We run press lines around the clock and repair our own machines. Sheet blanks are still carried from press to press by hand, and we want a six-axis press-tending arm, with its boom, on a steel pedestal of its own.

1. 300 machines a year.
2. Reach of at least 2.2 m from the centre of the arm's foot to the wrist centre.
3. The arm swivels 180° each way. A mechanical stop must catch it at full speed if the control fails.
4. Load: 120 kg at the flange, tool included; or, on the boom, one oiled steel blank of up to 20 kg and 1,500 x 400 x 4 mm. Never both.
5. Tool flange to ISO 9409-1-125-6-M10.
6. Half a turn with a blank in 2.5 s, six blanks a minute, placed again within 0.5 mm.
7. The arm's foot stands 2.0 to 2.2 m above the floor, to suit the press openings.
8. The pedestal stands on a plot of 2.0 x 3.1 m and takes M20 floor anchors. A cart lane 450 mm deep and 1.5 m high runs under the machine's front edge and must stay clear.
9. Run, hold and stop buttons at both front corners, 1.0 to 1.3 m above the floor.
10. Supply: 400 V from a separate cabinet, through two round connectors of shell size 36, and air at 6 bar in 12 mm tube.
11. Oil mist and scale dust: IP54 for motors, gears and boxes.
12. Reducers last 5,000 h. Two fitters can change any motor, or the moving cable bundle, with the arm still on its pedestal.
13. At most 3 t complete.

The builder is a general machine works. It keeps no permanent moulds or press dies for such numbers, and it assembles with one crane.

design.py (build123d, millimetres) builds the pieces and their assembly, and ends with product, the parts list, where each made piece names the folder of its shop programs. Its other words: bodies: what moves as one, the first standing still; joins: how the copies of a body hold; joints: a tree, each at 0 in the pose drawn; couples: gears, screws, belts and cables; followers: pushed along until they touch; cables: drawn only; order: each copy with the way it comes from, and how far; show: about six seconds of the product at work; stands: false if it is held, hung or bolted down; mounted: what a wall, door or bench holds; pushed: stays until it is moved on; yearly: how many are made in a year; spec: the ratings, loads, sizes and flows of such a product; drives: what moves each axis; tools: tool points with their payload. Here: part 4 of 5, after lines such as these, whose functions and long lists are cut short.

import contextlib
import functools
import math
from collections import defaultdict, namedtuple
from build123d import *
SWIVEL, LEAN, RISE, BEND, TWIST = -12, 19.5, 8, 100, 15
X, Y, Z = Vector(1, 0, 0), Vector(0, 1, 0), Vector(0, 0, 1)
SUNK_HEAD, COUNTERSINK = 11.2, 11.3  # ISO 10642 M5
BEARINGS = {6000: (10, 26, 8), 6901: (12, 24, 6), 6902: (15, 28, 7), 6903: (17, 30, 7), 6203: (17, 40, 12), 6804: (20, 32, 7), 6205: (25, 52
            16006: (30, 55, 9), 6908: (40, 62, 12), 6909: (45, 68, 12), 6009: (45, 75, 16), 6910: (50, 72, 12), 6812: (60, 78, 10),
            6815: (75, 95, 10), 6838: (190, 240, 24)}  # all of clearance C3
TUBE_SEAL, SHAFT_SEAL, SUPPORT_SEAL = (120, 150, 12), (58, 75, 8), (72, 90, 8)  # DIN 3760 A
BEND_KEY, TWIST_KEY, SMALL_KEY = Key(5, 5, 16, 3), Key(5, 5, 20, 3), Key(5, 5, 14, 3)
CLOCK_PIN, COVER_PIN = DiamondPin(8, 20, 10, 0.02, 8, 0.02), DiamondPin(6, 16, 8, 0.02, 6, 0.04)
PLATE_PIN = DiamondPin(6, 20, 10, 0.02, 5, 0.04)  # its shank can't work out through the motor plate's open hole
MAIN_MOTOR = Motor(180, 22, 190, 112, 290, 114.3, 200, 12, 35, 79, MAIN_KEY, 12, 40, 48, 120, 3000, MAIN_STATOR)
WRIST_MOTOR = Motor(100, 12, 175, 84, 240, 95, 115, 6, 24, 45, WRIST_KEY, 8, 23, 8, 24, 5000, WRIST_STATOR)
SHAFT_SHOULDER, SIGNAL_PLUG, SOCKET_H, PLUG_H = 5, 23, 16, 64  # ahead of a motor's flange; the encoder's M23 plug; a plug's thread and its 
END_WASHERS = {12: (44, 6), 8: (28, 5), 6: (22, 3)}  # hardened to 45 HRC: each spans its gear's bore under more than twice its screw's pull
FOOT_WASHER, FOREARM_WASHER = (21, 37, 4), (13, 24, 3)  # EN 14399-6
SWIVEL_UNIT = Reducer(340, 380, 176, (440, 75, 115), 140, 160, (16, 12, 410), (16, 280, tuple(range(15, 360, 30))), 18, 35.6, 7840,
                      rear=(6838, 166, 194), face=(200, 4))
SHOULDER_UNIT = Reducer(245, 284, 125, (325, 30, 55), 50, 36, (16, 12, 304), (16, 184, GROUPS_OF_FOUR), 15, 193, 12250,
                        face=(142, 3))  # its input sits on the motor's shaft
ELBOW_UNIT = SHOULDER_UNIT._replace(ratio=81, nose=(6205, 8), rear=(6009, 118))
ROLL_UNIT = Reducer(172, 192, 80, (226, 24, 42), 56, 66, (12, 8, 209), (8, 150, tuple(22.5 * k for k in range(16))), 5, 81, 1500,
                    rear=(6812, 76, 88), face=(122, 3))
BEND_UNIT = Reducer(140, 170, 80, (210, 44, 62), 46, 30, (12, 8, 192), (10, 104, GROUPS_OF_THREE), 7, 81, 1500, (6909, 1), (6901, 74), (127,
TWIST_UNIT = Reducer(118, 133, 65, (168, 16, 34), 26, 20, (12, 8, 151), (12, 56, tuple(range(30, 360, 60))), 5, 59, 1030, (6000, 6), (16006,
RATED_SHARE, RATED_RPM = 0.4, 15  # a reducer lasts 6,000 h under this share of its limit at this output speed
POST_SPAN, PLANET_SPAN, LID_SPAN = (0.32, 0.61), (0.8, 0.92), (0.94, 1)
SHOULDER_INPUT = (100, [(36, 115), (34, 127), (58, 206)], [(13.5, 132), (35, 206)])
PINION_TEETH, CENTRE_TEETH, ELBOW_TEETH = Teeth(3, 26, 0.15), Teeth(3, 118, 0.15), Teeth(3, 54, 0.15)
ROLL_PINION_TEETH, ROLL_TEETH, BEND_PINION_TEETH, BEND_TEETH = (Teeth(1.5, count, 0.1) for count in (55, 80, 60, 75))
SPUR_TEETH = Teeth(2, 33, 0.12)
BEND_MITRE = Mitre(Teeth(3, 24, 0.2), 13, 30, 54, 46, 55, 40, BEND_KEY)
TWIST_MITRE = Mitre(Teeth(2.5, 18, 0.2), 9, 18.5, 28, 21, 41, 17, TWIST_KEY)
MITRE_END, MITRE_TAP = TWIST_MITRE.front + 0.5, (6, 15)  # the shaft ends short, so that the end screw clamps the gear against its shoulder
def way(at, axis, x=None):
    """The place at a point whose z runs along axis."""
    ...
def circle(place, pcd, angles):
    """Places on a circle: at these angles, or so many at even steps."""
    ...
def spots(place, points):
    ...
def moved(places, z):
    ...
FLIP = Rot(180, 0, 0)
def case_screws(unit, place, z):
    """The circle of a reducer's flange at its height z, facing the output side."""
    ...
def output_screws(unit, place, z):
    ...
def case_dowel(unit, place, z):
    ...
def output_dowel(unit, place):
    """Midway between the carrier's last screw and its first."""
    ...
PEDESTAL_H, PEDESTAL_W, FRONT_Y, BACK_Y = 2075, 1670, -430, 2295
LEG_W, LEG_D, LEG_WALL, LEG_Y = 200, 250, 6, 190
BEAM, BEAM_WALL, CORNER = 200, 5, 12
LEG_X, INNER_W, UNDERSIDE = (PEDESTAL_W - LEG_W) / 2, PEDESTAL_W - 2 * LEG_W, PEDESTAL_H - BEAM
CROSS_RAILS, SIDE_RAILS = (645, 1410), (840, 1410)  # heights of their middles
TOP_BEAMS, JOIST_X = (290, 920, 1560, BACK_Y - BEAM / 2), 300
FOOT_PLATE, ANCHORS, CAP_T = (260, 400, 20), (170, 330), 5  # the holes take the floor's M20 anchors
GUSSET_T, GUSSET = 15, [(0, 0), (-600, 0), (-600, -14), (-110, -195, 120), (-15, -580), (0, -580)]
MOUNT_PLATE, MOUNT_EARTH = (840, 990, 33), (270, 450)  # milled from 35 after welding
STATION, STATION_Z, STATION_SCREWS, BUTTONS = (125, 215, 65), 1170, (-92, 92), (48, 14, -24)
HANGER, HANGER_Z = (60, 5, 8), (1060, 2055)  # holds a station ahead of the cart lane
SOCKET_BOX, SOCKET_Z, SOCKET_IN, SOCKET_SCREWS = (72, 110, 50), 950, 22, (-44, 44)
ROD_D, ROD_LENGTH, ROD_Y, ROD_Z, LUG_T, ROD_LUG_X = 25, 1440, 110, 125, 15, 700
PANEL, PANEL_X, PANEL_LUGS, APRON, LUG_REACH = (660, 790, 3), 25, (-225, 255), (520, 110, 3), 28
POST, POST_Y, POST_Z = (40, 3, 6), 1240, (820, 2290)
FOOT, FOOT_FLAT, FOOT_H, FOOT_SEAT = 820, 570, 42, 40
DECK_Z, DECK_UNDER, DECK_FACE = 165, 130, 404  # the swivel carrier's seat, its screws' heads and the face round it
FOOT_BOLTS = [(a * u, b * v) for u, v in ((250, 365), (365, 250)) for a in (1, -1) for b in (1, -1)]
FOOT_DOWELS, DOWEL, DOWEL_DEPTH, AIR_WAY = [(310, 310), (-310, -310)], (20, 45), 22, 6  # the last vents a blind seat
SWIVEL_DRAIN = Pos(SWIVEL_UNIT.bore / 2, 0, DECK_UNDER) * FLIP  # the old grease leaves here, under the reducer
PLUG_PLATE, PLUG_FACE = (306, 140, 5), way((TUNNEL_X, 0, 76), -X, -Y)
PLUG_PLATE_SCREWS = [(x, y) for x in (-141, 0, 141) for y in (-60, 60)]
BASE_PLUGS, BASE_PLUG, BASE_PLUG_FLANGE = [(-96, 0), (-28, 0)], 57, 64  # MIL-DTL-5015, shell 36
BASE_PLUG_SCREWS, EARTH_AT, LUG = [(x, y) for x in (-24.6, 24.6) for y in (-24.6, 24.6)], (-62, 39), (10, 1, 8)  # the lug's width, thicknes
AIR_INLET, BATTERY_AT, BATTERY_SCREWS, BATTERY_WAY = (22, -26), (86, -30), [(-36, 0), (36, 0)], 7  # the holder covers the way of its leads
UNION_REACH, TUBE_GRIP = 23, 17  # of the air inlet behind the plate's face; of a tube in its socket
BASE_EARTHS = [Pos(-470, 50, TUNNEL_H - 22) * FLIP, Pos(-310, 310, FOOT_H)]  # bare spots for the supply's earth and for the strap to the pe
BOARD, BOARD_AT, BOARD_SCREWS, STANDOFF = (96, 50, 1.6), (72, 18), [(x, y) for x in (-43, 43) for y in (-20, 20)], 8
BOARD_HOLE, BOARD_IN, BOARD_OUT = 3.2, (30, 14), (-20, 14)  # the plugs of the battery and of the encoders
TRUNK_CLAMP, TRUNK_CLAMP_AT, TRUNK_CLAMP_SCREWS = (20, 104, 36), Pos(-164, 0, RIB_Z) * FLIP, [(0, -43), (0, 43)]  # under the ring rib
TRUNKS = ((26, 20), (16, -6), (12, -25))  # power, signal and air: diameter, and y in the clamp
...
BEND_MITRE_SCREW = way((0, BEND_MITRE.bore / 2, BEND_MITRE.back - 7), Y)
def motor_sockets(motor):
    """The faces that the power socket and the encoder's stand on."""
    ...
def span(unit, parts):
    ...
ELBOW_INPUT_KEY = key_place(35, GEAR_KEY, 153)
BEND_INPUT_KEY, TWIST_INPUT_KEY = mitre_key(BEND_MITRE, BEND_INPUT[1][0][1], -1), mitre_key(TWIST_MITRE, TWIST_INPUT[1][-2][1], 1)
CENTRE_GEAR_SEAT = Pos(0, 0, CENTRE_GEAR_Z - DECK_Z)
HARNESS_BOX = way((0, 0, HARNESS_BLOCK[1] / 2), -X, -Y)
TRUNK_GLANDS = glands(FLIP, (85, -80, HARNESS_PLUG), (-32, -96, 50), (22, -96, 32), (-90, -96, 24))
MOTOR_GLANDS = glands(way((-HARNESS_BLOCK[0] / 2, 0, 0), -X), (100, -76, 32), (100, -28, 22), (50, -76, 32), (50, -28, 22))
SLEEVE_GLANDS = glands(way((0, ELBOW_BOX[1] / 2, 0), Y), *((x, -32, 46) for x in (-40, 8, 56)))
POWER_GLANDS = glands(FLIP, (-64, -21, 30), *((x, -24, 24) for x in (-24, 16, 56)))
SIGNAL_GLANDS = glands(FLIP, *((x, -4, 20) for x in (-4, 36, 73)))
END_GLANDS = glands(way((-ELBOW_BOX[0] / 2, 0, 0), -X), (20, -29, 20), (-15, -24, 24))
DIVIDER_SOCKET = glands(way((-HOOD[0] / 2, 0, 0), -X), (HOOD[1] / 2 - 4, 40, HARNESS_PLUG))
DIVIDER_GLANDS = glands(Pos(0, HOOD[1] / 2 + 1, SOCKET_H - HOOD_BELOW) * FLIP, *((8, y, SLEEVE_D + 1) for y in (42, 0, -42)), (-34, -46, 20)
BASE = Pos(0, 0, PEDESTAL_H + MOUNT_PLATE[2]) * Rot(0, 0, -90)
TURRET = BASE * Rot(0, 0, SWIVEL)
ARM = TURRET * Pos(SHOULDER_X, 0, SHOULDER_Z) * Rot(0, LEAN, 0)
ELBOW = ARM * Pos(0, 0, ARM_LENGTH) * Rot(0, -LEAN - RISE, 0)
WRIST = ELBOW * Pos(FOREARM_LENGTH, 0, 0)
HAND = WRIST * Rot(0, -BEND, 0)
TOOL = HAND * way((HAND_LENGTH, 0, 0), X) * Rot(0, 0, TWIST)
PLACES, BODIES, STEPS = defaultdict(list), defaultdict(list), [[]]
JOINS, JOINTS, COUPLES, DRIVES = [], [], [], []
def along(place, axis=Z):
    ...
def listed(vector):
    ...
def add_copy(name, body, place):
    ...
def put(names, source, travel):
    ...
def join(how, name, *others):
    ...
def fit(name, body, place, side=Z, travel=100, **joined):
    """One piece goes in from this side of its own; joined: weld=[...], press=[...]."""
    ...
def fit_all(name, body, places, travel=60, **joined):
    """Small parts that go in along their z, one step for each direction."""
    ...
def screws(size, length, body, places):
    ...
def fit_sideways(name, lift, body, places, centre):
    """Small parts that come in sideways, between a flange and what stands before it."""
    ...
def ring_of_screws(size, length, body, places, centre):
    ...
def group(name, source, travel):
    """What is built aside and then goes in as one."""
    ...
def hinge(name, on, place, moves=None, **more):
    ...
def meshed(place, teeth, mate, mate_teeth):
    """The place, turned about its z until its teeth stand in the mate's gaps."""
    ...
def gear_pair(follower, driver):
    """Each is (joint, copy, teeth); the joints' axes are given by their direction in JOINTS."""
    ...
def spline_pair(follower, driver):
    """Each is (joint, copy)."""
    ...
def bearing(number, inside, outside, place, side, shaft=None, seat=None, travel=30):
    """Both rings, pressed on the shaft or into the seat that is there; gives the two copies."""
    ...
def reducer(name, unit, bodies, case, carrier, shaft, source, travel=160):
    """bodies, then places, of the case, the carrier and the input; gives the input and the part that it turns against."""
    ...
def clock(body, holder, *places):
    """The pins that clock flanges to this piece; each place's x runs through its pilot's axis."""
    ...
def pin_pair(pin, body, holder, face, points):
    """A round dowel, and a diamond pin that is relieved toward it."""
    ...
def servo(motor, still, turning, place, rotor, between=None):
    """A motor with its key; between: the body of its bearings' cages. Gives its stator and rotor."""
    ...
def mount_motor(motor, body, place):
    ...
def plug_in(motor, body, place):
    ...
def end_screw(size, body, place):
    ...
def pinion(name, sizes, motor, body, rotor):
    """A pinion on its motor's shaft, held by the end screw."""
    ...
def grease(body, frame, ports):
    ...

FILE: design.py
def earth(place):
    """A toothed lug on bare metal; gives the end of its lead."""
    fit("Earth lug", "base", place, travel=20)
    screws(5, 6, "base", [place * Pos(0, 0, LUG[1])])
    return "base", place * Pos(-LUG[2], 0, 12)


def pads(name, body, frame, places):
    for place in places:
        fit(name, body, frame * place, travel=20)
        fit_all("Sunk screw M5x10", body, spots(frame * place * Pos(0, 0, SMALL_PAD[2] - (COUNTERSINK - SUNK_HEAD) / 2), PAD_SCREWS), 20)


def guide(name, kind, body, foot, pose):
    """A gimballed guide, which the conduit turns as it likes; gives the place of its ring."""
    fork = foot * Rot(0, 0, pose[0])
    eye = fork * Pos(0, 0, GUIDE_H) * Rot(0, pose[1], 0) * way((0, 0, 0), X, Z)
    put([add_copy("Conduit guide", body, foot), add_copy("Conduit guide fork", f"{name} fork", fork), add_copy(kind, f"{name} ring", eye)],
        along(foot), 60)
    fit_sideways("Screw M8x20", 21, body, spots(foot * Pos(0, 0, GUIDE_FOOT[2]), GUIDE_SCREWS), foot)
    hinge(f"{name} fork", body, foot * Pos(0, 0, GUIDE_STALK[1] + 4), slack=True)
    hinge(f"{name} ring", f"{name} fork", fork * way((0, 0, GUIDE_H), Y), slack=True)
    return eye


def drive(joint, motor, unit, parts, ratio, speed, **more):
    """Rated is what both motor and reducer bear for good at the mean speed of a press cycle; the amplifier holds the peak to the reducer's limit."""
    lasting = RATED_SHARE * unit.limit * (RATED_RPM * ratio / MEAN_RPM) ** 0.3
    DRIVES.append({"joint": joint, "by": parts, "rated": round(min(EFFICIENCY * ratio * motor.torque, lasting), -1),
                   "peak": min(round(EFFICIENCY * ratio * motor.peak, -1), unit.limit),
                   "speed": min(speed, round(6 * motor.rpm / ratio)), "brake": True, **more})


def reduction(follower, joint, parts, ratio):
    COUPLES.append({"follows": follower, "drive": joint, "ratio": ratio, "between": parts, "unit": True})


EFFICIENCY, MEAN_RPM = 0.8, 1000  # of each axis's gearing; of the motors, which reach their top speed only for moments and on their peak torque

# ---------------------------------------------------------------- pedestal
LEG_YS, SIDES, FEET, LEGS = (LEG_Y + LEG_D / 2, BACK_Y - LEG_D / 2), (-1, 1), [], {}
for y, name in zip(LEG_YS, ("Front leg", "Rear leg")):
    for s in SIDES:
        FEET.append(fit("Foot plate", "base", Pos(s * LEG_X, y)))
        LEGS[s, y] = fit(name, "base", Pos(s * LEG_X, y, FOOT_PLATE[2]), weld=FEET[-1:])
CROSS = [fit("Cross rail", "base", way((-INNER_W / 2, y + (BEAM - LEG_D) / 2 * s, z), X), Y, 300, weld=[LEGS[side, y] for side in SIDES])
         for y, s in zip(LEG_YS, (1, -1)) for z in CROSS_RAILS]
RAILS = [fit("Side rail", "base", way((s * LEG_X, LEG_Y + LEG_D, z), Y), -Y, 300, weld=[LEGS[s, y] for y in LEG_YS]) for s in SIDES for z in SIDE_RAILS]
TOP_Z = UNDERSIDE + BEAM / 2
BEAMS = [fit("Side beam", "base", way((s * LEG_X, FRONT_Y + BEAM, TOP_Z), Y), -Y, weld=[LEGS[s, y] for y in LEG_YS]) for s in SIDES]
TOP_CROSS = [fit("Cross rail", "base", way((-INNER_W / 2, y, TOP_Z), X), Y, 300, weld=BEAMS) for y in TOP_BEAMS]
FRONT_BEAM = fit("Front beam", "base", way((CAP_T - PEDESTAL_W / 2, FRONT_Y + BEAM / 2, TOP_Z), X), Y, 300, weld=BEAMS)
JOISTS = [fit("Joist", "base", way((s * JOIST_X, FRONT_Y + BEAM, TOP_Z), Y), -Y, 300, weld=[FRONT_BEAM, TOP_CROSS[0]]) for s in SIDES]
for s, beam in zip(SIDES, BEAMS):
    fit("Beam cap", "base", way((s * (PEDESTAL_W / 2 - CAP_T), FRONT_Y + BEAM / 2, TOP_Z), s * X, s * Y), weld=[FRONT_BEAM])
    fit("Beam cap", "base", way((s * LEG_X, BACK_Y - CAP_T, TOP_Z), Y, -X), weld=[beam])
    fit("Gusset", "base", way((s * LEG_X - GUSSET_T / 2, LEG_Y, UNDERSIDE), X), -X - Y, weld=[beam, LEGS[s, LEG_YS[0]]])
# The plate's top is milled flat, and its dowel holes are reamed, after welding.
MOUNTING_PLATE = fit("Mounting plate", "base", Pos(0, 0, PEDESTAL_H), weld=[FRONT_BEAM, TOP_CROSS[0], *JOISTS])
fit("Side post", "base", Pos((PEDESTAL_W + POST[0]) / 2, POST_Y, POST_Z[0]), X, weld=[BEAMS[1], *RAILS[2:]])
for s in SIDES:
    fit("Station hanger", "base", Pos(s * LEG_X, FRONT_Y - HANGER[0] / 2, HANGER_Z[0]), -Y, weld=[FRONT_BEAM])
RAIL_CORNER = Vector(LEG_Y + CORNER - ROD_Y, CROSS_RAILS[0] + BEAM / 2 - CORNER - ROD_Z)  # the grey panel leans on it
PANEL_AT = Pos(PANEL_X, ROD_Y, ROD_Z) * Rot(-math.degrees(math.atan2(RAIL_CORNER.X, RAIL_CORNER.Y) + math.asin((LUG_REACH - CORNER) / RAIL_CORNER.length)),
                                            0, 0)
with group("guard", -Y, 200):
    ROD = fit("Guard rod", "base", way((0, ROD_Y, ROD_Z), X))
    LUGS = [fit("Panel lug", "base", PANEL_AT * way((x - LUG_T / 2, 0, 0), X), math.copysign(1, x) * Z, 600, weld=[ROD])
            for x in (p - PANEL_X * 2 for p in PANEL_LUGS)]
    fit("Guard panel", "base", PANEL_AT * way((0, -LUG_REACH, 0), -Y), weld=[*LUGS, CROSS[0]])
    fit("Guard apron", "base", PANEL_AT * way((sum(PANEL_LUGS) / 2 - 2 * PANEL_X, LUG_REACH, 10), Y), weld=LUGS)
    for s in SIDES:
        fit("Rod lug", "base", way((s * ROD_LUG_X - LUG_T / 2, ROD_Y, ROD_Z), X), s * Z, weld=[ROD, LEGS[s, LEG_YS[0]]])
STATIONS = [way((s * LEG_X, FRONT_Y - HANGER[0], STATION_Z), -Y) for s in SIDES]
SOCKETS = [way((s * (LEG_X - SOCKET_IN), LEG_Y, SOCKET_Z), -Y) for s in SIDES]
for s, station, socket in zip(SIDES, STATIONS, SOCKETS):
    put([add_copy("Push-button station", "base", station), *(add_copy(name, "base", station * Pos(0, y, STATION[2] - 2))
                                                             for name, y in zip(("Start button", "Start button", "Stop button"), BUTTONS))], -Y, 50)
    fit("Socket box", "base", socket)
    screws(5, 10, "base", [*(station * Pos(0, y, BOX_GRIP) for y in STATION_SCREWS), *(socket * Pos(s * SOCKET_IN, y, BOX_GRIP) for y in SOCKET_SCREWS)])
ROUND_PIN, DIAMOND_PIN = spots(BASE * Pos(0, 0, -DOWEL_DEPTH), FOOT_DOWELS)
fit("Dowel 20x45", "base", ROUND_PIN, press=[MOUNTING_PLATE])
fit("Diamond pin", "base", DIAMOND_PIN * Rot(0, 0, 45), press=[MOUNTING_PLATE])

# ---------------------------------------------------------------- axis 1: swivel
SWIVEL_HUB, SWIVEL_MOTOR = TURRET * SWIVEL_AT, TURRET * SWIVEL_MOTOR_AT
SWIVEL_ROTOR = meshed(SWIVEL_MOTOR * FLIP, PINION_TEETH, SWIVEL_HUB, CENTRE_TEETH) * FLIP
PLUG_PLATE_AT = BASE * PLUG_FACE
with group("swivel", Z, 200):
    TURRET_COPY = fit("Turret", "turret", TURRET)
    clock("turret", TURRET_COPY, *[TURRET * place for place in TURRET_DOWELS])
    PAWL_COPY = fit("Stop pawl", "stop pawl", TURRET * PAWL_AT * Pos(0, 0, PAWL_PLAY / 2), travel=30)
    fit("Pawl screw", "turret", TURRET * PAWL_AT * Pos(0, 0, -PAWL_PILOT), travel=80)
    with group("swivel reducer", -Z, 200):
        SWIVEL_PARTS = reducer("Swivel", SWIVEL_UNIT, ("turret", "base", "swivel input"), SWIVEL_HUB, BASE * SWIVEL_AT, SWIVEL_HUB, Z)
        CENTRE_GEAR_COPY = fit("Centre gear", "swivel input", SWIVEL_HUB * CENTRE_GEAR_SEAT)
        screws(10, 40, "swivel input", circle(SWIVEL_HUB * CENTRE_GEAR_SEAT * Pos(0, 0, CENTRE_GEAR[1]), *CENTRE_SCREWS))
    screws(12, 60, "turret", case_screws(SWIVEL_UNIT, SWIVEL_HUB, SWIVEL_UNIT.flange[1]))
    with group("base", -Z, 360):
        BASE_COPY = fit("Base", "base", BASE)
        clock("base", BASE_COPY, output_dowel(SWIVEL_UNIT, BASE * SWIVEL_AT))
        fit("Cable tube", "base", BASE * Pos(0, 0, TUBE_Z), glue=[BASE_COPY])
        DOG_COPY = fit("Stop dog", "base", BASE * DOG_AT, glue=[BASE_COPY])
        fit("Screw plug", "base", BASE * SWIVEL_DRAIN, travel=12)
        BASE_EARTH, FOOT_EARTH = [earth(BASE * place) for place in BASE_EARTHS]
        fit("Trunk clamp", "base", BASE * TRUNK_CLAMP_AT)
        screws(6, 45, "base", spots(BASE * TRUNK_CLAMP_AT * Pos(0, 0, TRUNK_CLAMP[2]), TRUNK_CLAMP_SCREWS))
        with group("connector plate", along(PLUG_PLATE_AT), 60):
            fit("Connector plate", "base", PLUG_PLATE_AT)
            for socket in spots(PLUG_PLATE_AT * Pos(0, 0, PLUG_PLATE[2]), BASE_PLUGS):
                fit("Base socket", "base", socket)
                screws(4, 10, "base", spots(socket * Pos(0, 0, BOX_GRIP), BASE_PLUG_SCREWS))
            fit("Air inlet", "base", PLUG_PLATE_AT * Pos(*AIR_INLET, PLUG_PLATE[2]))
            PLATE_EARTH = earth(PLUG_PLATE_AT * Pos(*EARTH_AT) * FLIP)
            BATTERY = PLUG_PLATE_AT * Pos(*BATTERY_AT, PLUG_PLATE[2])
            fit("Battery", "base", BATTERY)
            screws(4, 8, "base", spots(BATTERY * Pos(0, 0, BOX_GRIP), BATTERY_SCREWS))
            BOARD_PLACE = PLUG_PLATE_AT * Pos(*BOARD_AT, -STANDOFF) * FLIP
            fit_all("Standoff", "base", spots(BOARD_PLACE * Pos(0, 0, -STANDOFF), BOARD_SCREWS))
            fit("Battery board", "base", BOARD_PLACE)
            screws(3, 6, "base", spots(BOARD_PLACE * Pos(0, 0, BOARD[2]), BOARD_SCREWS))
        screws(6, 16, "base", spots(PLUG_PLATE_AT * Pos(0, 0, PLUG_PLATE[2]), PLUG_PLATE_SCREWS))
    screws(16, 60, "base", output_screws(SWIVEL_UNIT, BASE * SWIVEL_AT, DECK_UNDER - DECK_Z))
    fit("Tube seal", "turret", TURRET * Pos(0, 0, SEAL_Z) * FLIP, -Z, 40, press=[TURRET_COPY])
    fit("Tube liner", "base", BASE * Pos(0, 0, TUBE_Z), travel=350, press=["Cable tube-1"])
PEDESTAL_EARTH = earth(Pos(*MOUNT_EARTH, PEDESTAL_H + MOUNT_PLATE[2]))
fit_all("Foot washer", "base", spots(BASE * Pos(0, 0, FOOT_SEAT), FOOT_BOLTS))
screws(20, 75, "base", spots(BASE * Pos(0, 0, FOOT_SEAT + FOOT_WASHER[2]), FOOT_BOLTS))
with group("swivel motor", Z, 160):
    SWIVEL_SERVO = servo(MAIN_MOTOR, "turret", "swivel rotor", SWIVEL_MOTOR, SWIVEL_ROTOR)
    SWIVEL_PINION = pinion("Main pinion", PINION, MAIN_MOTOR, "swivel rotor", SWIVEL_ROTOR)
mount_motor(MAIN_MOTOR, "turret", SWIVEL_MOTOR)
grease("turret", TURRET, TURRET_GREASE)
hinge("swivel", "base", SWIVEL_HUB, "turret", range=[-180 - SWIVEL, 180 - SWIVEL])
hinge("stop pawl", "turret", TURRET * PAWL_AT * Pos(0, 0, PAWL_SUNK), range=[-PAWL_SWING, PAWL_SWING])
hinge("swivel input", "turret", SWIVEL_HUB)
hinge("swivel rotor", "turret", SWIVEL_MOTOR)
reduction("swivel input", "swivel", SWIVEL_PARTS, -SWIVEL_UNIT.ratio)
gear_pair(("swivel rotor", SWIVEL_PINION, PINION_TEETH), ("swivel input", CENTRE_GEAR_COPY, CENTRE_TEETH))
drive("swivel", MAIN_MOTOR, SWIVEL_UNIT, SWIVEL_SERVO, SWIVEL_UNIT.ratio * CENTRE_TEETH.count / PINION_TEETH.count, 110)

# ---------------------------------------------------------------- axis 2: shoulder
SHOULDER_HUB, SHOULDER_MOTOR = TURRET * SHOULDER_AT, TURRET * SHOULDER_MOTOR_AT
SHOULDER_ROTOR = TURRET * way(SHOULDER_MOTOR_AT.position, Y)
SHOULDER_PARTS = reducer("Shoulder", SHOULDER_UNIT, ("turret", "lower arm", "shoulder rotor"), SHOULDER_HUB,
                         ARM * ARM_SHOULDER_AT, SHOULDER_HUB, -along(SHOULDER_HUB), 220)
screws(12, 45, "turret", case_screws(SHOULDER_UNIT, SHOULDER_HUB, SHOULDER_UNIT.flange[1]))
with group("shoulder motor", along(SHOULDER_MOTOR), 100):
    SHOULDER_SERVO = servo(MAIN_MOTOR, "turret", "shoulder rotor", SHOULDER_MOTOR, SHOULDER_ROTOR)
mount_motor(MAIN_MOTOR, "turret", SHOULDER_MOTOR)
fit_all("Screw M12x55", "shoulder rotor", [SHOULDER_HUB * Pos(0, 0, SHOULDER_INPUT[0]) * FLIP], 170)
grease("turret", TURRET, SHOULDER_GREASE)
pads("Small pad", "turret", TURRET, TURRET_PADS)
with group("lower arm", -along(SHOULDER_HUB), 100):
    ARM_COPY = fit("Lower arm", "lower arm", ARM)
    clock("lower arm", ARM_COPY, *[ARM * place for place in ARM_DOWELS])
screws(16, 50, "lower arm", output_screws(SHOULDER_UNIT, ARM * ARM_SHOULDER_AT, -HUB_GRIP))
pads("Large pad", "lower arm", ARM, ARM_PADS[:1])
pads("Small pad", "lower arm", ARM, ARM_PADS[1:])
ARM_GUIDE = guide("arm guide", "Conduit slide ring", "lower arm", ARM * GUIDE_AT, GUIDE_POSES[0])
hinge("shoulder", "turret", SHOULDER_HUB, "lower arm", range=[-60 - LEAN, 120 - LEAN])
hinge("shoulder rotor", "turret", SHOULDER_MOTOR)
reduction("shoulder rotor", "shoulder", SHOULDER_PARTS, SHOULDER_UNIT.ratio)
drive("shoulder", MAIN_MOTOR, SHOULDER_UNIT, SHOULDER_SERVO, SHOULDER_UNIT.ratio, 90)

# ---------------------------------------------------------------- axis 3: elbow, with the wrist's motors and shafts
ELBOW_HUB, ELBOW_MOTOR, PLATE = ELBOW * ELBOW_AT, ELBOW * ELBOW_MOTOR_AT, ELBOW * MOTOR_PLATE_AT
ELBOW_ROTOR = meshed(ELBOW_MOTOR * FLIP, PINION_TEETH, ELBOW_HUB, ELBOW_TEETH) * FLIP
SHAFTS, ROLL_HUB, FORWARD = ELBOW * ALONG_X, ELBOW * ROLL_AT, along(ELBOW, X)
ROLL_MOTOR, BEND_MOTOR, TWIST_MOTOR = [PLATE * motor for motor in WRIST_MOTORS]
ROLL_ROTOR = meshed(ROLL_MOTOR * FLIP, ROLL_PINION_TEETH, PLATE, ROLL_TEETH) * FLIP
BEND_ROTOR = meshed(BEND_MOTOR * FLIP, BEND_PINION_TEETH, PLATE, BEND_TEETH) * FLIP
ROOT = SHAFTS * Pos(0, 0, ROOT_X)


def lock(body, shaft):
    fit("Set screw M4x6", body, PLATE * set_screw_place(shaft) * Pos(0, 0, 6), travel=15)

with group("elbow", along(ELBOW_HUB), 60):
    ELBOW_COPY = fit("Elbow housing", "forearm", ELBOW)
    clock("forearm", ELBOW_COPY, case_dowel(ELBOW_UNIT, ELBOW_HUB, ELBOW_UNIT.flange[2]), ELBOW * FOREARM_FACE * FOREARM_DOWEL)
    with group("elbow reducer", -along(ELBOW_HUB), 200):
        ELBOW_PARTS = reducer("Elbow", ELBOW_UNIT, ("forearm", "lower arm", "elbow input"), ELBOW_HUB, ARM * ARM_ELBOW_AT, ELBOW_HUB, Z)
        fit("Elbow gear key", "elbow input", ELBOW_HUB * ELBOW_INPUT_KEY, travel=20)
        ELBOW_GEAR_AT = ELBOW * way((0, ELBOW_GEAR_Y, 0), Y)
        ELBOW_GEAR_COPY = fit("Elbow gear", "elbow input", ELBOW_GEAR_AT)
        end_screw(12, "elbow input", ELBOW_GEAR_AT * Pos(0, 0, ELBOW_GEAR[2][0][1]))
    screws(12, 45, "forearm", case_screws(ELBOW_UNIT, ELBOW_HUB, ELBOW_UNIT.flange[1]))
    with group("elbow motor", along(ELBOW_MOTOR), 160):
        ELBOW_SERVO = servo(MAIN_MOTOR, "forearm", "elbow rotor", ELBOW_MOTOR, ELBOW_ROTOR)
        ELBOW_PINION = pinion("Main pinion", PINION, MAIN_MOTOR, "elbow rotor", ELBOW_ROTOR)
    mount_motor(MAIN_MOTOR, "forearm", ELBOW_MOTOR)
    pin_pair(PLATE_PIN, "forearm", ELBOW_COPY, PLATE * Pos(0, 0, MOTOR_PLATE[2]) * FLIP, [(x, -y) for x, y in MOTOR_PLATE_DOWELS])
    with group("wrist drives", -FORWARD, 1100):
        PLATE_COPY = fit("Motor plate", "forearm", PLATE)
        CUP_COPY = fit("Bearing cup", "forearm", PLATE, -Z, 40, press=[PLATE_COPY])
        bearing(6910, "bend shaft", "forearm", PLATE * Pos(0, 0, CUP_BEARING[0]), Z, "Bend gear-1")
        fit("Cup circlip", "forearm", PLATE * Pos(0, 0, CUP_BEARING[1]), travel=20, snap=[CUP_COPY])
        with group("bend gear", FORWARD, 60):
            BEND_GEAR_COPY = fit("Bend gear", "bend shaft", PLATE)
            RINGS = bearing(6910, "bend shaft", "roll shaft", PLATE * Pos(0, 0, ROLL_GEAR[0]), Z, BEND_GEAR_COPY, travel=150)
            BEND_SHAFT_COPY = fit("Bend shaft", "bend shaft", SHAFTS, press=[BEND_GEAR_COPY])
            lock("bend shaft", BEND_SHAFT)
        fit("Gear circlip", "bend shaft", PLATE * Pos(0, 0, CUP_BEARING[0]) * FLIP, travel=20, snap=[BEND_GEAR_COPY])
        with group("roll gear", FORWARD, 1100):
            # It slides over its bearing by hand; anaerobic retaining compound keeps the outer ring from creeping.
            ROLL_GEAR_COPY = fit("Roll gear", "roll shaft", PLATE, glue=RINGS[1:])
            ROLL_SHAFT_COPY = fit("Roll shaft", "roll shaft", SHAFTS, press=[ROLL_GEAR_COPY])
            lock("roll shaft", ROLL_SHAFT)
        with group("twist motor", -FORWARD, 1100):
            TWIST_SERVO = servo(WRIST_MOTOR, "forearm", "twist shaft", TWIST_MOTOR, TWIST_MOTOR, "twist cages")
            fit("Coupling", "twist shaft", PLATE)
            fit("Set screw M4x6", "twist shaft", PLATE * COUPLING_SCREW * Pos(0, 0, 6), travel=15)
            TWIST_SHAFT_COPY = fit("Twist shaft", "twist shaft", SHAFTS)
            lock("twist shaft", TWIST_SHAFT)
            fit("Steady ring", "twist shaft", SHAFTS * Pos(0, 0, STEADY_X), travel=520, snap=[TWIST_SHAFT_COPY])
        with group("bend motor", -FORWARD, 80):
            BEND_SERVO = servo(WRIST_MOTOR, "forearm", "bend rotor", BEND_MOTOR, BEND_ROTOR, "bend cages")
            BEND_PINION_COPY = pinion("Bend pinion", BEND_PINION, WRIST_MOTOR, "bend rotor", BEND_ROTOR)
        with group("roll motor", -FORWARD, 80):
            ROLL_SERVO = servo(WRIST_MOTOR, "forearm", "roll rotor", ROLL_MOTOR, ROLL_ROTOR)
            ROLL_PINION_COPY = pinion("Roll pinion", ROLL_PINION, WRIST_MOTOR, "roll rotor", ROLL_ROTOR)
        for motor in (ROLL_MOTOR, BEND_MOTOR, TWIST_MOTOR):
            mount_motor(WRIST_MOTOR, "forearm", motor)
    screws(6, 45, "forearm", [p * FLIP for p in spots(PLATE, MOTOR_PLATE_SCREWS)])
    with group("seal sleeve", FORWARD, 700):
        SEAL_SLEEVE_COPY = fit("Seal sleeve", "roll shaft", ROOT, glue=[ROLL_SHAFT_COPY])
        bearing(6812, "roll shaft", "forearm", ROOT, Z, SEAL_SLEEVE_COPY, travel=60)
    with group("forearm", FORWARD, 700):
        FOREARM_COPY = fit("Forearm", "forearm", ELBOW)
        clock("forearm", FOREARM_COPY, case_dowel(ROLL_UNIT, ROLL_HUB, ROLL_UNIT.flange[2]))
        fit("Shaft seal", "forearm", ROOT * Pos(0, 0, ROOT_SEAL) * FLIP, travel=30, press=[FOREARM_COPY])
    FOREARM_SEATS = spots(ELBOW * FOREARM_FACE * Pos(0, 0, FOREARM_GRIP), FOREARM_SCREWS)
    fit_sideways("Forearm washer", 2, "forearm", FOREARM_SEATS, ELBOW)
    ring_of_screws(12, 50, "forearm", moved(FOREARM_SEATS, FOREARM_WASHER[2]), ELBOW)
    ROLL_PARTS = reducer("Roll", ROLL_UNIT, ("forearm", "wrist", "roll shaft"), ROLL_HUB, ROLL_HUB, ROLL_HUB, FORWARD, 120)
    screws(8, 35, "forearm", case_screws(ROLL_UNIT, ROLL_HUB, ROLL_UNIT.flange[1]))
    grease("forearm", ELBOW, ELBOW_GREASE)
    grease("forearm", ROLL_HUB, ROLL_GREASE)
    pads("Small pad", "forearm", ELBOW, [ELBOW_PAD])
screws(16, 50, "lower arm", output_screws(ELBOW_UNIT, ARM * ARM_ELBOW_AT, -HUB_GRIP))
fit_all("Screw plug", "lower arm", [ARM * plug for plug in HUB_PLUGS], 12)
for cover in ARM_COVERS:
    fit("Hub cover", "lower arm", ARM * cover)
    screws(6, 12, "lower arm", circle(ARM * cover * Pos(0, 0, HUB_COVER[1]), *HUB_COVER_SCREWS))
STRAIGHT = 90 - LEAN - RISE
hinge("elbow", "lower arm", ELBOW_HUB, "forearm", range=[-150 - STRAIGHT, 150 - STRAIGHT])
hinge("elbow input", "forearm", ELBOW_HUB)
hinge("elbow rotor", "forearm", ELBOW_MOTOR)
reduction("elbow input", "elbow", ELBOW_PARTS, -ELBOW_UNIT.ratio)
gear_pair(("elbow rotor", ELBOW_PINION, PINION_TEETH), ("elbow input", ELBOW_GEAR_COPY, ELBOW_TEETH))
drive("elbow", MAIN_MOTOR, ELBOW_UNIT, ELBOW_SERVO, ELBOW_UNIT.ratio * ELBOW_TEETH.count / PINION_TEETH.count, 105)

# ---------------------------------------------------------------- axes 4 to 6: the wrist
STUBS, BEND_HUB, TWIST_HUB, LEFT = WRIST * ALONG_X, WRIST * BEND_AT, HAND * TWIST_AT, along(WRIST, Y)
STUB_MITRE = STUBS * FLIP
BEND_MITRE_AT = meshed(WRIST * way((0, 0, 0), -Y), BEND_MITRE.teeth, STUB_MITRE, BEND_MITRE.teeth)
FIRST_CROSS = meshed(WRIST * ALONG_Y, TWIST_MITRE.teeth, STUB_MITRE, TWIST_MITRE.teeth)
IDLER_AT = meshed(HAND * way((SPUR_PITCH, 0, 0), Y), SPUR_TEETH, FIRST_CROSS, SPUR_TEETH)
SECOND_CROSS = meshed(HAND * way((TWIST_X, 0, 0), Y), SPUR_TEETH, IDLER_AT, SPUR_TEETH)
TWIST_MITRE_AT = meshed(HAND * way((TWIST_X, 0, 0), X), TWIST_MITRE.teeth, SECOND_CROSS, TWIST_MITRE.teeth)
BEND_INPUT_AT, TWIST_INPUT_AT = BEND_MITRE_AT * Pos(0, 0, -BEND_AT.position.Y), TWIST_MITRE_AT * Pos(0, 0, TWIST_AT.position.X - TWIST_X) * FLIP


def twist_mitre(body, key, place):
    """On its key, clamped by the end screw."""
    STEPS[-1].append({"put": [add_copy("Twist mitre key", body, key)], "path": [listed(along(key) * (TWIST_KEY.sunk + 0.3)), listed(along(place) * -30)]})
    copy = fit("Twist mitre gear", body, place, -Z, 40)
    end_screw(MITRE_TAP[0], body, place * Pos(0, 0, TWIST_MITRE.front) * FLIP)
    return copy


def bend_mitre(body, key, place):
    fit("Bend mitre key", body, key, travel=15)
    copy = fit("Bend mitre gear", body, place, -Z, 40)
    fit("Set screw M4x6", body, place * BEND_MITRE_SCREW * Pos(0, 0, 6), travel=15)
    return copy


def cartridge(body, still, sleeve, shaft):
    """A cross shaft with its mitre gear, in its sleeve. This bearing locates it; the other floats in the side cover."""
    holder = fit("Gear sleeve", still, sleeve)
    inner, _ = bearing(6203, body, still, sleeve * Pos(0, 0, TWIST_MITRE.back), -Z)
    fit("Sleeve circlip", still, sleeve * Pos(0, 0, TWIST_MITRE.back) * FLIP, travel=20, snap=[holder])
    copy = fit("Cross shaft", body, shaft, press=[inner])
    fit("Small key", body, shaft * SPUR_KEY, travel=15)
    return holder, copy, twist_mitre(body, shaft * CROSS_SHAFT_KEY, shaft)


with group("wrist", FORWARD, 100):
    WRIST_COPY = fit("Wrist body", "wrist", WRIST)
    with group("neck shafts", -FORWARD, 220):
        SLEEVE_COPY = fit("Neck sleeve", "wrist", STUBS)
        RINGS = [bearing(6908, "bend stub", "wrist", STUBS * Pos(0, 0, z), side, seat=SLEEVE_COPY)
                 for z, side in ((NECK_SLEEVE[0], -Z), (NECK_SLEEVE[2][1][1], Z))]
        BEND_STUB_COPY = fit("Bend stub", "bend stub", STUBS, -Z, 200, press=[inner for inner, _ in RINGS])
        REAR, FRONT = BEND_STUB[2][1][2], BEND_STUB[2][3][1]
        RINGS = [bearing(number, "twist stub", "bend stub", STUBS * Pos(0, 0, z), side, seat=seat, travel=70) for number, z, side, seat in (
            (6804, REAR, -Z, None), (6903, FRONT, Z, BEND_STUB_COPY), (6903, FRONT + BEARINGS[6903][2], Z, BEND_STUB_COPY))]
        TWIST_STUB_COPY = fit("Twist stub", "twist stub", STUBS, -Z, 260, press=[inner for inner, _ in RINGS])
        BEND_STUB_MITRE = bend_mitre("bend stub", STUBS * BEND_STUB_KEY, STUB_MITRE)
        TWIST_STUB_MITRE = twist_mitre("twist stub", STUBS * TWIST_STUB_KEY, STUB_MITRE)
    screws(5, 12, "wrist", circle(STUBS * Pos(0, 0, NECK_SLEEVE[0] + 5.5) * FLIP, *NECK_SCREWS))
    grease("wrist", WRIST, BEND_GREASE)
    TILTING_COPY = fit("Tilting housing", "tilting housing", HAND, X, 220)
    clock("wrist", WRIST_COPY, output_dowel(ROLL_UNIT, WRIST * RING_AT), output_dowel(BEND_UNIT, BEND_HUB))
    clock("tilting housing", TILTING_COPY, HAND * BEND_CASE_DOWEL, case_dowel(TWIST_UNIT, TWIST_HUB, TWIST_UNIT.flange[2]))
    fit("Support seal", "tilting housing", HAND * way((0, SUPPORT_Y - SUPPORT_SEAL[2], 0), Y), Z, 60, press=[TILTING_COPY])
    with group("first cross shaft", LEFT, 110):
        HOLDER, FIRST_COPY, FIRST_MITRE = cartridge("first cross shaft", "wrist", WRIST * ALONG_Y, FIRST_CROSS)
        bearing(6815, "wrist", "tilting housing", WRIST * way((0, SUPPORT_Y, 0), Y), -Z, HOLDER, TILTING_COPY, 70)
    screws(5, 30, "wrist", circle(WRIST * way((0, HEAD_Y + SLEEVE_GRIP, 0), Y), *SLEEVE_SCREWS))
    with group("bend reducer", -LEFT, 100):
        BEND_PARTS = reducer("Bend", BEND_UNIT, ("tilting housing", "wrist", "bend input"), HAND * BEND_CASE_AT, BEND_HUB, BEND_INPUT_AT, Z)
        BEND_INPUT_MITRE = bend_mitre("bend input", BEND_INPUT_AT * BEND_INPUT_KEY, BEND_MITRE_AT)
    screws(10, 80, "wrist", circle(BEND_HUB * Pos(0, 0, span(BEND_UNIT, PLANET_SPAN)[0] - 0.5), *BEND_UNIT.out[1:]))
    ROUND_COVER_AT = HAND * BEND_AT * Pos(0, 0, BEND_UNIT.flange[2])
    fit("Round cover", "tilting housing", ROUND_COVER_AT)
    screws(8, 45, "tilting housing", circle(ROUND_COVER_AT * Pos(0, 0, ROUND_COVER[1][0][1]), BEND_UNIT.case[2], BEND_UNIT.case[0]))
    with group("second cross shaft", LEFT, 110):
        HOLDER, SECOND_COPY, SECOND_MITRE = cartridge("second cross shaft", "tilting housing", HAND * way((TWIST_X, 0, 0), Y), SECOND_CROSS)
    screws(5, 30, "tilting housing", circle(HAND * way((TWIST_X, HEAD_Y + SLEEVE_GRIP, 0), Y), *SLEEVE_SCREWS))
    with group("twist reducer", along(HAND, X), 100):
        TWIST_PARTS = reducer("Twist", TWIST_UNIT, ("tilting housing", "flange", "twist input"), TWIST_HUB, TWIST_HUB * Rot(0, 0, -TWIST), TWIST_INPUT_AT, Z)
        TWIST_INPUT_MITRE = twist_mitre("twist input", TWIST_INPUT_AT * TWIST_INPUT_KEY, TWIST_MITRE_AT)
    screws(8, 35, "tilting housing", case_screws(TWIST_UNIT, TWIST_HUB, TWIST_UNIT.flange[1]))
    SIDE = HAND * SIDE_FACE
    pin_pair(COVER_PIN, "tilting housing", TILTING_COPY, SIDE, SIDE_COVER_DOWELS)
    with group("idler", LEFT, 50):  # both bearings are pressed on at the bench; their outer rings slide into housing and cover
        IDLER_COPY = fit("Idler", "idler", IDLER_AT)
        for z, side in ((IDLER[0], -Z), (PRONG_Y[1], Z)):
            bearing(6902, "idler", "tilting housing", IDLER_AT * Pos(0, 0, z), side, IDLER_COPY)
    SPUR_SHAFTS = {"first cross shaft": FIRST_CROSS, "second cross shaft": SECOND_CROSS}
    FIRST_SPUR, SECOND_SPUR = [fit("Spur gear", body, shaft, travel=50) for body, shaft in SPUR_SHAFTS.items()]
    for place, body, shaft in zip(spots(SIDE, SPUR_AXES[::2]), SPUR_SHAFTS, (FIRST_COPY, SECOND_COPY)):
        bearing(6902, body, "tilting housing", place, Z, shaft)
    for body, shaft in SPUR_SHAFTS.items():
        fit("End washer M6", body, shaft * Pos(0, 0, SPUR_END), travel=20)
        fit("Button screw M6x16", body, shaft * Pos(0, 0, SPUR_END + END_WASHERS[6][1]), travel=26)
    fit("Side cover", "tilting housing", SIDE, travel=50)
    screws(5, 20, "tilting housing", spots(SIDE * Pos(0, 0, SIDE_COVER_GRIP), SIDE_COVER_SCREWS))
    with group("tool flange", along(TOOL), 60):
        FLANGE_COPY = fit("Tool flange", "flange", TOOL)
        clock("flange", FLANGE_COPY, TOOL * FLANGE_CLOCK)
    screws(12, 25, "flange", [TOOL * place for place in FLANGE_SCREWS])
    fit("Screw plug", "tilting housing", TWIST_HUB * TWIST_DRAIN, travel=12)
    for frame, ports in ((HAND, TWIST_GREASE), (HAND, SPUR_GREASE), (ROUND_COVER_AT, COVER_GREASE)):
        grease("tilting housing", frame, ports)
ring_of_screws(8, 30, "wrist", output_screws(ROLL_UNIT, WRIST * RING_AT, -RING_GRIP), WRIST)
hinge("roll", "forearm", STUBS * Pos(0, 0, RING_X - 15), "wrist", range=[-360, 360])
hinge("bend", "wrist", BEND_HUB * Pos(0, 0, 15), "tilting housing", range=[-125 - BEND, 125 - BEND])
hinge("twist", "tilting housing", TWIST_HUB * Pos(0, 0, 15) * FLIP, "flange", range=[-360 - TWIST, 360 - TWIST])
# The wrist's axes are coupled: a turn of the roll also turns the bend motor, and a turn of the bend the twist motor.
for name, on, place in (
        ("roll shaft", "forearm", PLATE * Pos(0, 0, ROLL_GEAR[0])), ("roll rotor", "forearm", ROLL_MOTOR),
        ("bend input", "wrist", BEND_INPUT_AT), ("bend stub", "wrist", STUBS * Pos(0, 0, -62)), ("bend shaft", "wrist", PLATE * Pos(0, 0, BEND_GEAR[0])),
        ("bend cages", "forearm", BEND_MOTOR), ("bend rotor", "bend cages", BEND_MOTOR),
        ("twist input", "tilting housing", TWIST_MITRE_AT * Pos(0, 0, 45)), ("second cross shaft", "tilting housing", SECOND_CROSS * Pos(0, 0, 60)),
        ("idler", "tilting housing", IDLER_AT * Pos(0, 0, SPUR_Y[0])), ("first cross shaft", "tilting housing", FIRST_CROSS * Pos(0, 0, 60)),
        ("twist cages", "wrist", PLATE), ("twist stub", "twist cages", STUBS * Pos(0, 0, -62)), ("twist shaft", "twist cages", PLATE)):
    hinge(name, on, place)
reduction("roll shaft", "roll", ROLL_PARTS, ROLL_UNIT.ratio)
gear_pair(("roll rotor", ROLL_PINION_COPY, ROLL_PINION_TEETH), ("roll shaft", ROLL_GEAR_COPY, ROLL_TEETH))
reduction("bend input", "bend", BEND_PARTS, 1 - BEND_UNIT.ratio)
gear_pair(("bend stub", BEND_STUB_MITRE, BEND_MITRE.teeth), ("bend input", BEND_INPUT_MITRE, BEND_MITRE.teeth))
spline_pair(("bend shaft", BEND_SHAFT_COPY), ("bend stub", BEND_STUB_COPY))
for follower, driver in (("bend cages", "roll"), ("bend rotor", "bend shaft")):
    gear_pair((follower, BEND_PINION_COPY, BEND_PINION_TEETH), (driver, BEND_GEAR_COPY, BEND_TEETH))
reduction("twist input", "twist", TWIST_PARTS, TWIST_UNIT.ratio)
gear_pair(("second cross shaft", SECOND_MITRE, TWIST_MITRE.teeth), ("twist input", TWIST_INPUT_MITRE, TWIST_MITRE.teeth))
gear_pair(("idler", IDLER_COPY, SPUR_TEETH), ("second cross shaft", SECOND_SPUR, SPUR_TEETH))
gear_pair(("first cross shaft", FIRST_SPUR, SPUR_TEETH), ("idler", IDLER_COPY, SPUR_TEETH))
for follower, driver in (("twist cages", "bend"), ("twist stub", "first cross shaft")):
    gear_pair((follower, TWIST_STUB_MITRE, TWIST_MITRE.teeth), (driver, FIRST_MITRE, TWIST_MITRE.teeth))
spline_pair(("twist shaft", TWIST_SHAFT_COPY), ("twist stub", TWIST_STUB_COPY))
drive("roll", WRIST_MOTOR, ROLL_UNIT, ROLL_SERVO, ROLL_UNIT.ratio * ROLL_TEETH.count / ROLL_PINION_TEETH.count, 180)
drive("bend", WRIST_MOTOR, BEND_UNIT, BEND_SERVO, (BEND_UNIT.ratio - 1) * BEND_TEETH.count / BEND_PINION_TEETH.count, 175, **{"with": "roll"})
drive("twist", WRIST_MOTOR, TWIST_UNIT, TWIST_SERVO, TWIST_UNIT.ratio, 305, **{"with": "bend"})  # its motor turns with the roll as well

# ---------------------------------------------------------------- brackets, boxes and plugs of the harness
TURRET_BOX, BRACKET, TUBE = TURRET * BOX_FACE, TURRET * BRACKET_AT, ELBOW * TUBE_FOOT_AT * Pos(0, 0, TUBE_FOOT[2])

JUNCTION = TURRET * HARNESS_AT
MOTORS = [(MAIN_MOTOR, "turret", SWIVEL_MOTOR), (MAIN_MOTOR, "turret", SHOULDER_MOTOR), (MAIN_MOTOR, "forearm", ELBOW_MOTOR),
          *((WRIST_MOTOR, "forearm", m) for m in (ROLL_MOTOR, BEND_MOTOR, TWIST_MOTOR))]
for motor in MOTORS:
    plug_in(*motor)
fit("Turret junction box", "turret", JUNCTION)
screws(6, 12, "turret", spots(JUNCTION * Pos(0, 0, BOX_GRIP), HARNESS_SCREWS))
LOWER_PLUG = JUNCTION * HARNESS_BOX * TRUNK_GLANDS[0][0] * Pos(0, 0, -SOCKET_H)
fit("Harness plug", "turret", LOWER_PLUG, travel=20)
fit("Turret box", "turret", TURRET_BOX, travel=120)  # it guards the swivel motor's plugs
screws(8, 16, "turret", spots(TURRET_BOX * Pos(0, 0, TURRET_BOX_T), BOX_SCREWS))
fit("Conduit bracket", "turret", BRACKET)
screws(8, 16, "turret", spots(BRACKET * Pos(0, 0, CONDUIT_BRACKET[4]), BRACKET_SCREWS))
BRACKET_GLAND = BRACKET * BRACKET_GLAND_AT
for turn in (0, 180):
    fit("Conduit gland", "turret", BRACKET_GLAND * Rot(0, 0, turn), travel=30)
screws(6, 12, "turret", spots(BRACKET_GLAND * Pos(0, 0, GLAND_FLANGE[2]), GLAND_SCREWS))
HOOD_AT = TUBE * Pos(0, BENT_TUBE[3], BENT_TUBE[2])
with group("cable post", along(TUBE), 100):
    FOOT_COPY = fit("Tube foot", "forearm", ELBOW * TUBE_FOOT_AT)
    SOCKET_COPY = fit("Tube socket", "forearm", TUBE, weld=[FOOT_COPY])
    TUBE_COPY = fit("Bent tube", "forearm", TUBE, travel=150, weld=[SOCKET_COPY])
    fit("Guide bar", "forearm", TUBE * Pos(0, 0, GUIDE_BAR_Z), -X, 20, weld=[SOCKET_COPY])
    BACK_COPY = fit("Hood back", "forearm", HOOD_AT * way((0, 0, 0), Y), weld=[TUBE_COPY])
    CHEEK_COPY = fit("Hood cheek", "forearm", HOOD_AT * way((HOOD[0] / 2 - HOOD_T, 0, 0), X), weld=[BACK_COPY])  # the hood is open behind
    fit("Hood roof", "forearm", HOOD_AT, Y + Z, weld=[BACK_COPY, CHEEK_COPY])
screws(8, 20, "forearm", spots(TUBE, TUBE_FOOT_SCREWS))
ELBOW_GUIDE = guide("elbow guide", "Conduit grip ring", "forearm", TUBE * Pos(0, 0, GUIDE_BAR_Z) * BAR_GUIDE_AT, GUIDE_POSES[1])
RETRACTOR_AT = ARM_GUIDE * Pos(0, 0, GUIDE_HALF) * Rot(0, 0, RETRACTOR_BOW[2])
RETRACTOR_END = RETRACTOR_AT * bow(RETRACTOR_BOW[1])
put([add_copy("Conduit retractor", "arm guide ring", RETRACTOR_AT), add_copy("Retractor collar", "arm guide ring", RETRACTOR_END)], along(ARM_GUIDE), 30)
fit("Harness divider", "forearm", HOOD_AT, -X, 120)
screws(6, 12, "forearm", moved([HOOD_AT * place for place in DIVIDER_SCREWS], HOOD_T))
UPPER_PLUG = HOOD_AT * DIVIDER_SOCKET[0][0] * Pos(0, 0, -SOCKET_H)
fit("Harness plug", "forearm", UPPER_PLUG, travel=20)
BOX_BRACKET_PLACE = ELBOW * BOX_BRACKET_AT
ELBOW_BOX_PLACE = BOX_BRACKET_PLACE * Pos(*ELBOW_BOX_AT, BOX_BRACKET_T)
fit("Box bracket", "forearm", BOX_BRACKET_PLACE, X)
screws(8, 20, "forearm", [BOX_BRACKET_PLACE * hole * FLIP * Pos(0, 0, BOX_BRACKET_T) for hole in BOX_FOOT_HOLES])
fit("Elbow junction box", "forearm", ELBOW_BOX_PLACE)
screws(5, 20, "forearm", [p * FLIP for p in spots(BOX_BRACKET_PLACE * Pos(*ELBOW_BOX_AT), ELBOW_BOX_SCREWS)])
COUPLER = BOX_BRACKET_PLACE * Pos(*COUPLER_AT, BOX_BRACKET_T)
fit("Air coupler", "forearm", COUPLER)
screws(4, 45, "forearm", spots(COUPLER * Pos(0, 0, AIR_UNIT_T), COUPLER_SCREWS))
for x in BANDS:  # for tying on a tool's hoses
    BAND_COPY = add_copy("Hose band", "forearm", ELBOW * way((x, 0, 0), X, -Z))
    STEPS[-1].append({"put": [BAND_COPY], "in_place": "opened"})
    join("clamp", BAND_COPY, FOREARM_COPY)
VALVES = ELBOW * VALVE_AT
AIR_UNITS = spots(VALVES * VALVE_FACE, (EJECTOR_AT, VALVE_BODY_AT, SERVICE_BOX_AT))
fit("Valve bracket", "forearm", VALVES)
screws(8, 16, "forearm", spots(VALVES * Pos(0, 0, VALVE_BRACKET[5]), VALVE_SCREWS))
for name, place in zip(("Ejector", "Air valve", "Service box"), AIR_UNITS):
    fit(name, "forearm", place)
    screws(4, 40, "forearm", spots(place * Pos(0, 0, AIR_UNIT_T), AIR_UNIT_SCREWS))

# ---------------------------------------------------------------- tool
TOOL_TUBE_AT, BOOM_AT = TOOL * Pos(0, 0, TOOL_PLATE[2]), TOOL * Pos(0, 0, BOOM_Z)
fit("Dowel 10x20", "flange", TOOL * FLANGE_DOWEL * Pos(0, 0, -9), press=[FLANGE_COPY])
with group("tool bracket", along(TOOL), 60):
    TOOL_PLATE_COPY = fit("Tool plate", "flange", TOOL)
    TOOL_TUBE_COPY = fit("Tool tube", "flange", TOOL_TUBE_AT, weld=[TOOL_PLATE_COPY])
    fit("Top plate", "flange", BOOM_AT * Pos(0, 0, -TOP_PLATE[2]), weld=[TOOL_TUBE_COPY])
    fit("Tool spigot", "flange", TOOL, -Z, 20, press=[TOOL_PLATE_COPY])
ring_of_screws(10, 25, "flange", [TOOL_TUBE_AT * p for p in FLANGE_THREADS], TOOL)
TOOL_VALVE = TOOL_TUBE_AT * TOOL_VALVE_AT
fit("Tool valve", "flange", TOOL_VALVE)
screws(4, 40, "flange", spots(TOOL_VALVE * Pos(0, 0, AIR_UNIT_T), TOOL_VALVE_SCREWS))
with group("boom", along(TOOL), 60):
    fit("Boom", "flange", BOOM_AT)
    fit_all("Bore plug", "flange", [BOOM_AT * place for place in BOOM_ENDS], 20)
    for cleat in CLEATS:
        fit("Cleat", "flange", BOOM_AT * cleat, X)
    screws(8, 20, "flange", [BOOM_AT * p * Pos(0, 0, CLEAT[3]) for p in BOOM_SCREWS])
    fit("Boom cap", "flange", BOOM_AT * Pos(0, 0, BOOM_LENGTH))
    screws(8, 20, "flange", spots(BOOM_AT * Pos(0, 0, BOOM_LENGTH + BOOM_CAP_T), BOOM_CORES))
    for place in CUP_PLACES:
        put([add_copy(name, "flange", BOOM_AT * place * FLIP) for name in ("Cup fitting", "Suction cup")], along(BOOM_AT * place), 30)
    fit_all("Boom fitting", "flange", [BOOM_AT * inlet for inlet in BOOM_INLETS])
screws(8, 20, "flange", [p for cleat in CLEATS for p in spots(BOOM_AT * cleat * Pos(0, 0, CLEAT[3]), CLEAT_FOOT_SCREWS)])

# ================================================================ cables and hoses
# The cabinet is left out. Rails, all through the two sockets on the base:
#   400 V three-phase from six amplifiers, 50 A peak for each main motor (6 mm2) and 12 A for each wrist motor (1.5 mm2), with earth:
#     power trunk, then each motor's power lead; the earth also goes to lugs on the base and on the connector plate, and a strap bonds the pedestal
#   24 V, 6 A from the brake relays, two cores in each power lead
#   5 V, 1.5 A from the servo board for the six encoders, with their serial lines: signal trunk, then each motor's signal lead
#   3.6 V, 1 mA from the battery through the board in the base, which keeps the encoders' turn counts: signal trunk
#   24 V, 2 A from the input and output board for the two valves and the vacuum switch: signal trunk, conduit, black sleeve, service box
#   air at 6 bar from the inlet through the conduit: by the black sleeve to filter, valve and ejector, and by the yellow hose to the blow-off valve
# The stations' stop buttons lie in a 24 V loop of their own, which the cabinet plugs into the socket boxes; it opens the motor contactors and brake relays.
CABLES = []
FRAMES = {"base": BASE, "turret": TURRET, "lower arm": ARM, "forearm": ELBOW, "wrist": WRIST, "tilting housing": HAND, "flange": TOOL}
BLACK, GREY, EARTH_GREEN = "black rubber", "#4b4e5c rubber", "#9db52f plastic"


def on(body, *points):
    return [(body, (FRAMES[body] * Pos(*p)).position) for p in points]


def cable(d, finish, start, way_points, end):
    """start and end: (body, place) whose z points along the cable, away from its terminal. A way point is a point, or a place whose z it follows."""
    points = [(body, at.position if isinstance(at, Location) else at) for body, at in (start, *way_points, end)]
    chords = [b[1] - a[1] for a, b in zip(points, points[1:])]
    ways = [along(start[1]), *(along(at) if isinstance(at, Location) else a / a.dot(a) + b / b.dot(b)
                               for (_, at), a, b in zip(way_points, chords, chords[1:])), -along(end[1])]
    CABLES.append({"d": d, "finish": finish, "through": [[body, listed(point), listed(run.normalized())] for (body, point), run in zip(points, ways)]})


def plug(k, which):
    motor, body, place = MOTORS[k]
    return body, place * motor_sockets(motor)[which] * Pos(0, 0, PLUG_H)


def outlets(body, frame, entries):
    return [(body, frame * place) for place, _ in entries]


def passing(body, place, *heights):
    return [(body, (place * Pos(0, 0, z)).position) for z in heights]


def hose_way(k):
    """Through the top plate and round to a fitting on the boom."""
    x, y = HOSE_WAYS[k]
    return passing("flange", BOOM_AT * Pos(x, y), -TOP_PLATE[2] - 4, 4) + on("flange", (x / 2, y + 38, BOOM_Z + BOOM_PORTS[k] - 25))


def clamped(y):
    return passing("base", BASE * TRUNK_CLAMP_AT * way((0, -y, TRUNK_CLAMP[2] / 2), X), -12, 0, 12)


# Base and turret. The trunks bow in the base, so that the connector plate swings open
AIR_IN = PLACES["Air inlet"][0] * Pos(0, 0, -UNION_REACH) * FLIP
POWER_IN, SIGNAL_IN = [("base", socket * Pos(0, 0, -24) * FLIP) for socket in PLACES["Base socket"]]
POWER, SIGNAL, AIR = TRUNKS
POWER_END, SIGNAL_END, AIR_END = outlets("turret", JUNCTION * HARNESS_BOX, TRUNK_GLANDS[1:])
LEADS = outlets("turret", JUNCTION * HARNESS_BOX, MOTOR_GLANDS)
cable(POWER[0], BLACK, POWER_IN, on("base", (-421, 111, 59), (-332, 107, 45), (-259, 51, 47)) + clamped(POWER[1]) + on("base", (-54, 18, 84), (-16, 16, 170))
      + on("turret", (-17, 15, 440), (-62, 24, 545)), POWER_END)
cable(SIGNAL[0], BLACK, SIGNAL_IN, on("base", (-442, -8, 70), (-366, -92, 52), (-291, -83, 48), (-237, -19, 52)) + clamped(SIGNAL[1])
      + on("base", (-30, -14, 70), (0, -20, 160)) + on("turret", (0, -20, 450), (-50, -21, 550)), SIGNAL_END)
cable(AIR[0], "blue plastic", ("base", AIR_IN * Pos(0, 0, -TUBE_GRIP)),
      passing("base", AIR_IN, 0, 8) + on("base", (-440, -52, 36), (-346, -132, 20), (-270, -161, 23), (-227, -112, 30), (-220, -56, 42)) + clamped(AIR[1])
      + on("base", (-11, -24, 49), (28, 0, 130), (28, 4, 300)) + on("turret", (28, 10, 460), (-24, 62, 556)), AIR_END)
cable(5, EARTH_GREEN, ("base", POWER_IN[1] * Pos(0, -20)), on("base", (-478, 82, 90)), BASE_EARTH)
cable(5, EARTH_GREEN, ("base", POWER_IN[1] * Pos(14, -14)), on("base", (-479, 94, 83), (-439, 77, 108), (-475, 47, 111)), PLATE_EARTH)
cable(5, EARTH_GREEN, FOOT_EARTH, on("base", (-345, 305, 80), (-425, 280, 58)), PEDESTAL_EARTH)
cable(4, "red plastic", ("base", BATTERY * Pos(0, 0, -PLUG_PLATE[2] - 1) * FLIP), on("base", (-496, -91, 62)), ("base", BOARD_PLACE * Pos(*BOARD_IN, 9)))
cable(5, BLACK, ("base", BOARD_PLACE * Pos(*BOARD_OUT, 9)), on("base", (-484, -14, 80)), ("base", SIGNAL_IN[1] * Pos(18, 0)))
cable(16, BLACK, LEADS[0], on("turret", (-310, 264, 525), (-260, 374, 596), (-236, 368, 625)), plug(0, 0))
cable(9, BLACK, LEADS[1], on("turret", (-238, 262, 683), (-167, 350, 654)), plug(0, 1))
cable(16, BLACK, LEADS[2], on("turret", (-255, 270, 545), (-100, 314, 560), (130, 262, 640)), plug(1, 0))
cable(9, BLACK, LEADS[3], on("turret", (-230, 280, 520), (-80, 330, 525), (140, 345, 536)), plug(1, 1))
# The conduit plugs into the turret's box and into the hood, and is changed as one with its retractor: the gland and both guides open.
# It slides in the arm's guide, so that its loop gives length for shoulder and elbow; the elbow's guide grips it and relieves the plug
cable(CONDUIT_D, GREY, ("turret", LOWER_PLUG * Pos(0, 0, PLUG_H)),
      on("turret", (64, -71, 575), (255, -24, 719)) + [("turret", BRACKET_GLAND * Pos(0, 0, z)) for z in (-6, 10)]
      + [("arm guide ring", place) for place in (ARM_GUIDE * Pos(0, 0, -GUIDE_HALF), *(RETRACTOR_AT * bow(a) for a in range(0, RETRACTOR_BOW[1] + 1, 26)),
                                                 RETRACTOR_END * Pos(0, 0, COLLAR[1]), (RETRACTOR_END * Pos(196, -83, 280)).position)]
      + on("lower arm", (-271, -147, 838)) + on("forearm", (-248, -149, 111))
      + [("elbow guide ring", ELBOW_GUIDE * Pos(0, 0, s * GUIDE_HALF)) for s in SIDES]
      + on("forearm", (-218, 243, 402)), ("forearm", UPPER_PLUG * Pos(0, 0, PLUG_H)))
# The wide sleeve leads the lines down from the hood to the elbow's box: power, signals, and air with the elbow's encoder.
*SLEEVES, BLACK_SLEEVE = outlets("forearm", HOOD_AT, DIVIDER_GLANDS)
for y, start, finish in zip((324, 370, 416), SLEEVES, outlets("forearm", ELBOW_BOX_PLACE, SLEEVE_GLANDS)):
    cable(SLEEVE_D, GREY, start, on("forearm", (190, y, 105)), finish)
# Leads of the upper motors
POWER_LEADS, SIGNAL_LEADS, (ENCODER_LEAD, AIR_OUT) = (outlets("forearm", ELBOW_BOX_PLACE, row) for row in (POWER_GLANDS, SIGNAL_GLANDS, END_GLANDS))
cable(16, BLACK, POWER_LEADS[0], on("forearm", (15, 259, -100), (1, 241, -95)), plug(2, 0))
cable(9, BLACK, ENCODER_LEAD, on("forearm", (99, 205, -72), (24, 261, -114), (66, 306, -97)), plug(2, 1))
for k, *starts in zip((3, 5, 4), POWER_LEADS[1:], SIGNAL_LEADS):
    for which, (d, start) in enumerate(zip((12, 9), starts)):
        (_, y, z), (x, _, height) = ((ELBOW.inverse() * place).position for _, place in (start, plug(k, which)))
        cable(d, BLACK, start, on("forearm", (10, y - 16, z + height / 12), (-190, 200 + 20 * which, height - 16 * which), (x + 30, 164, height - 6 * which)),
              plug(k, which))
# The black sleeve, with an air hose and a lead in it, hangs from the hood and goes on to the service box.
EJECTOR, AIR_VALVE, SERVICE_BOX = AIR_UNITS
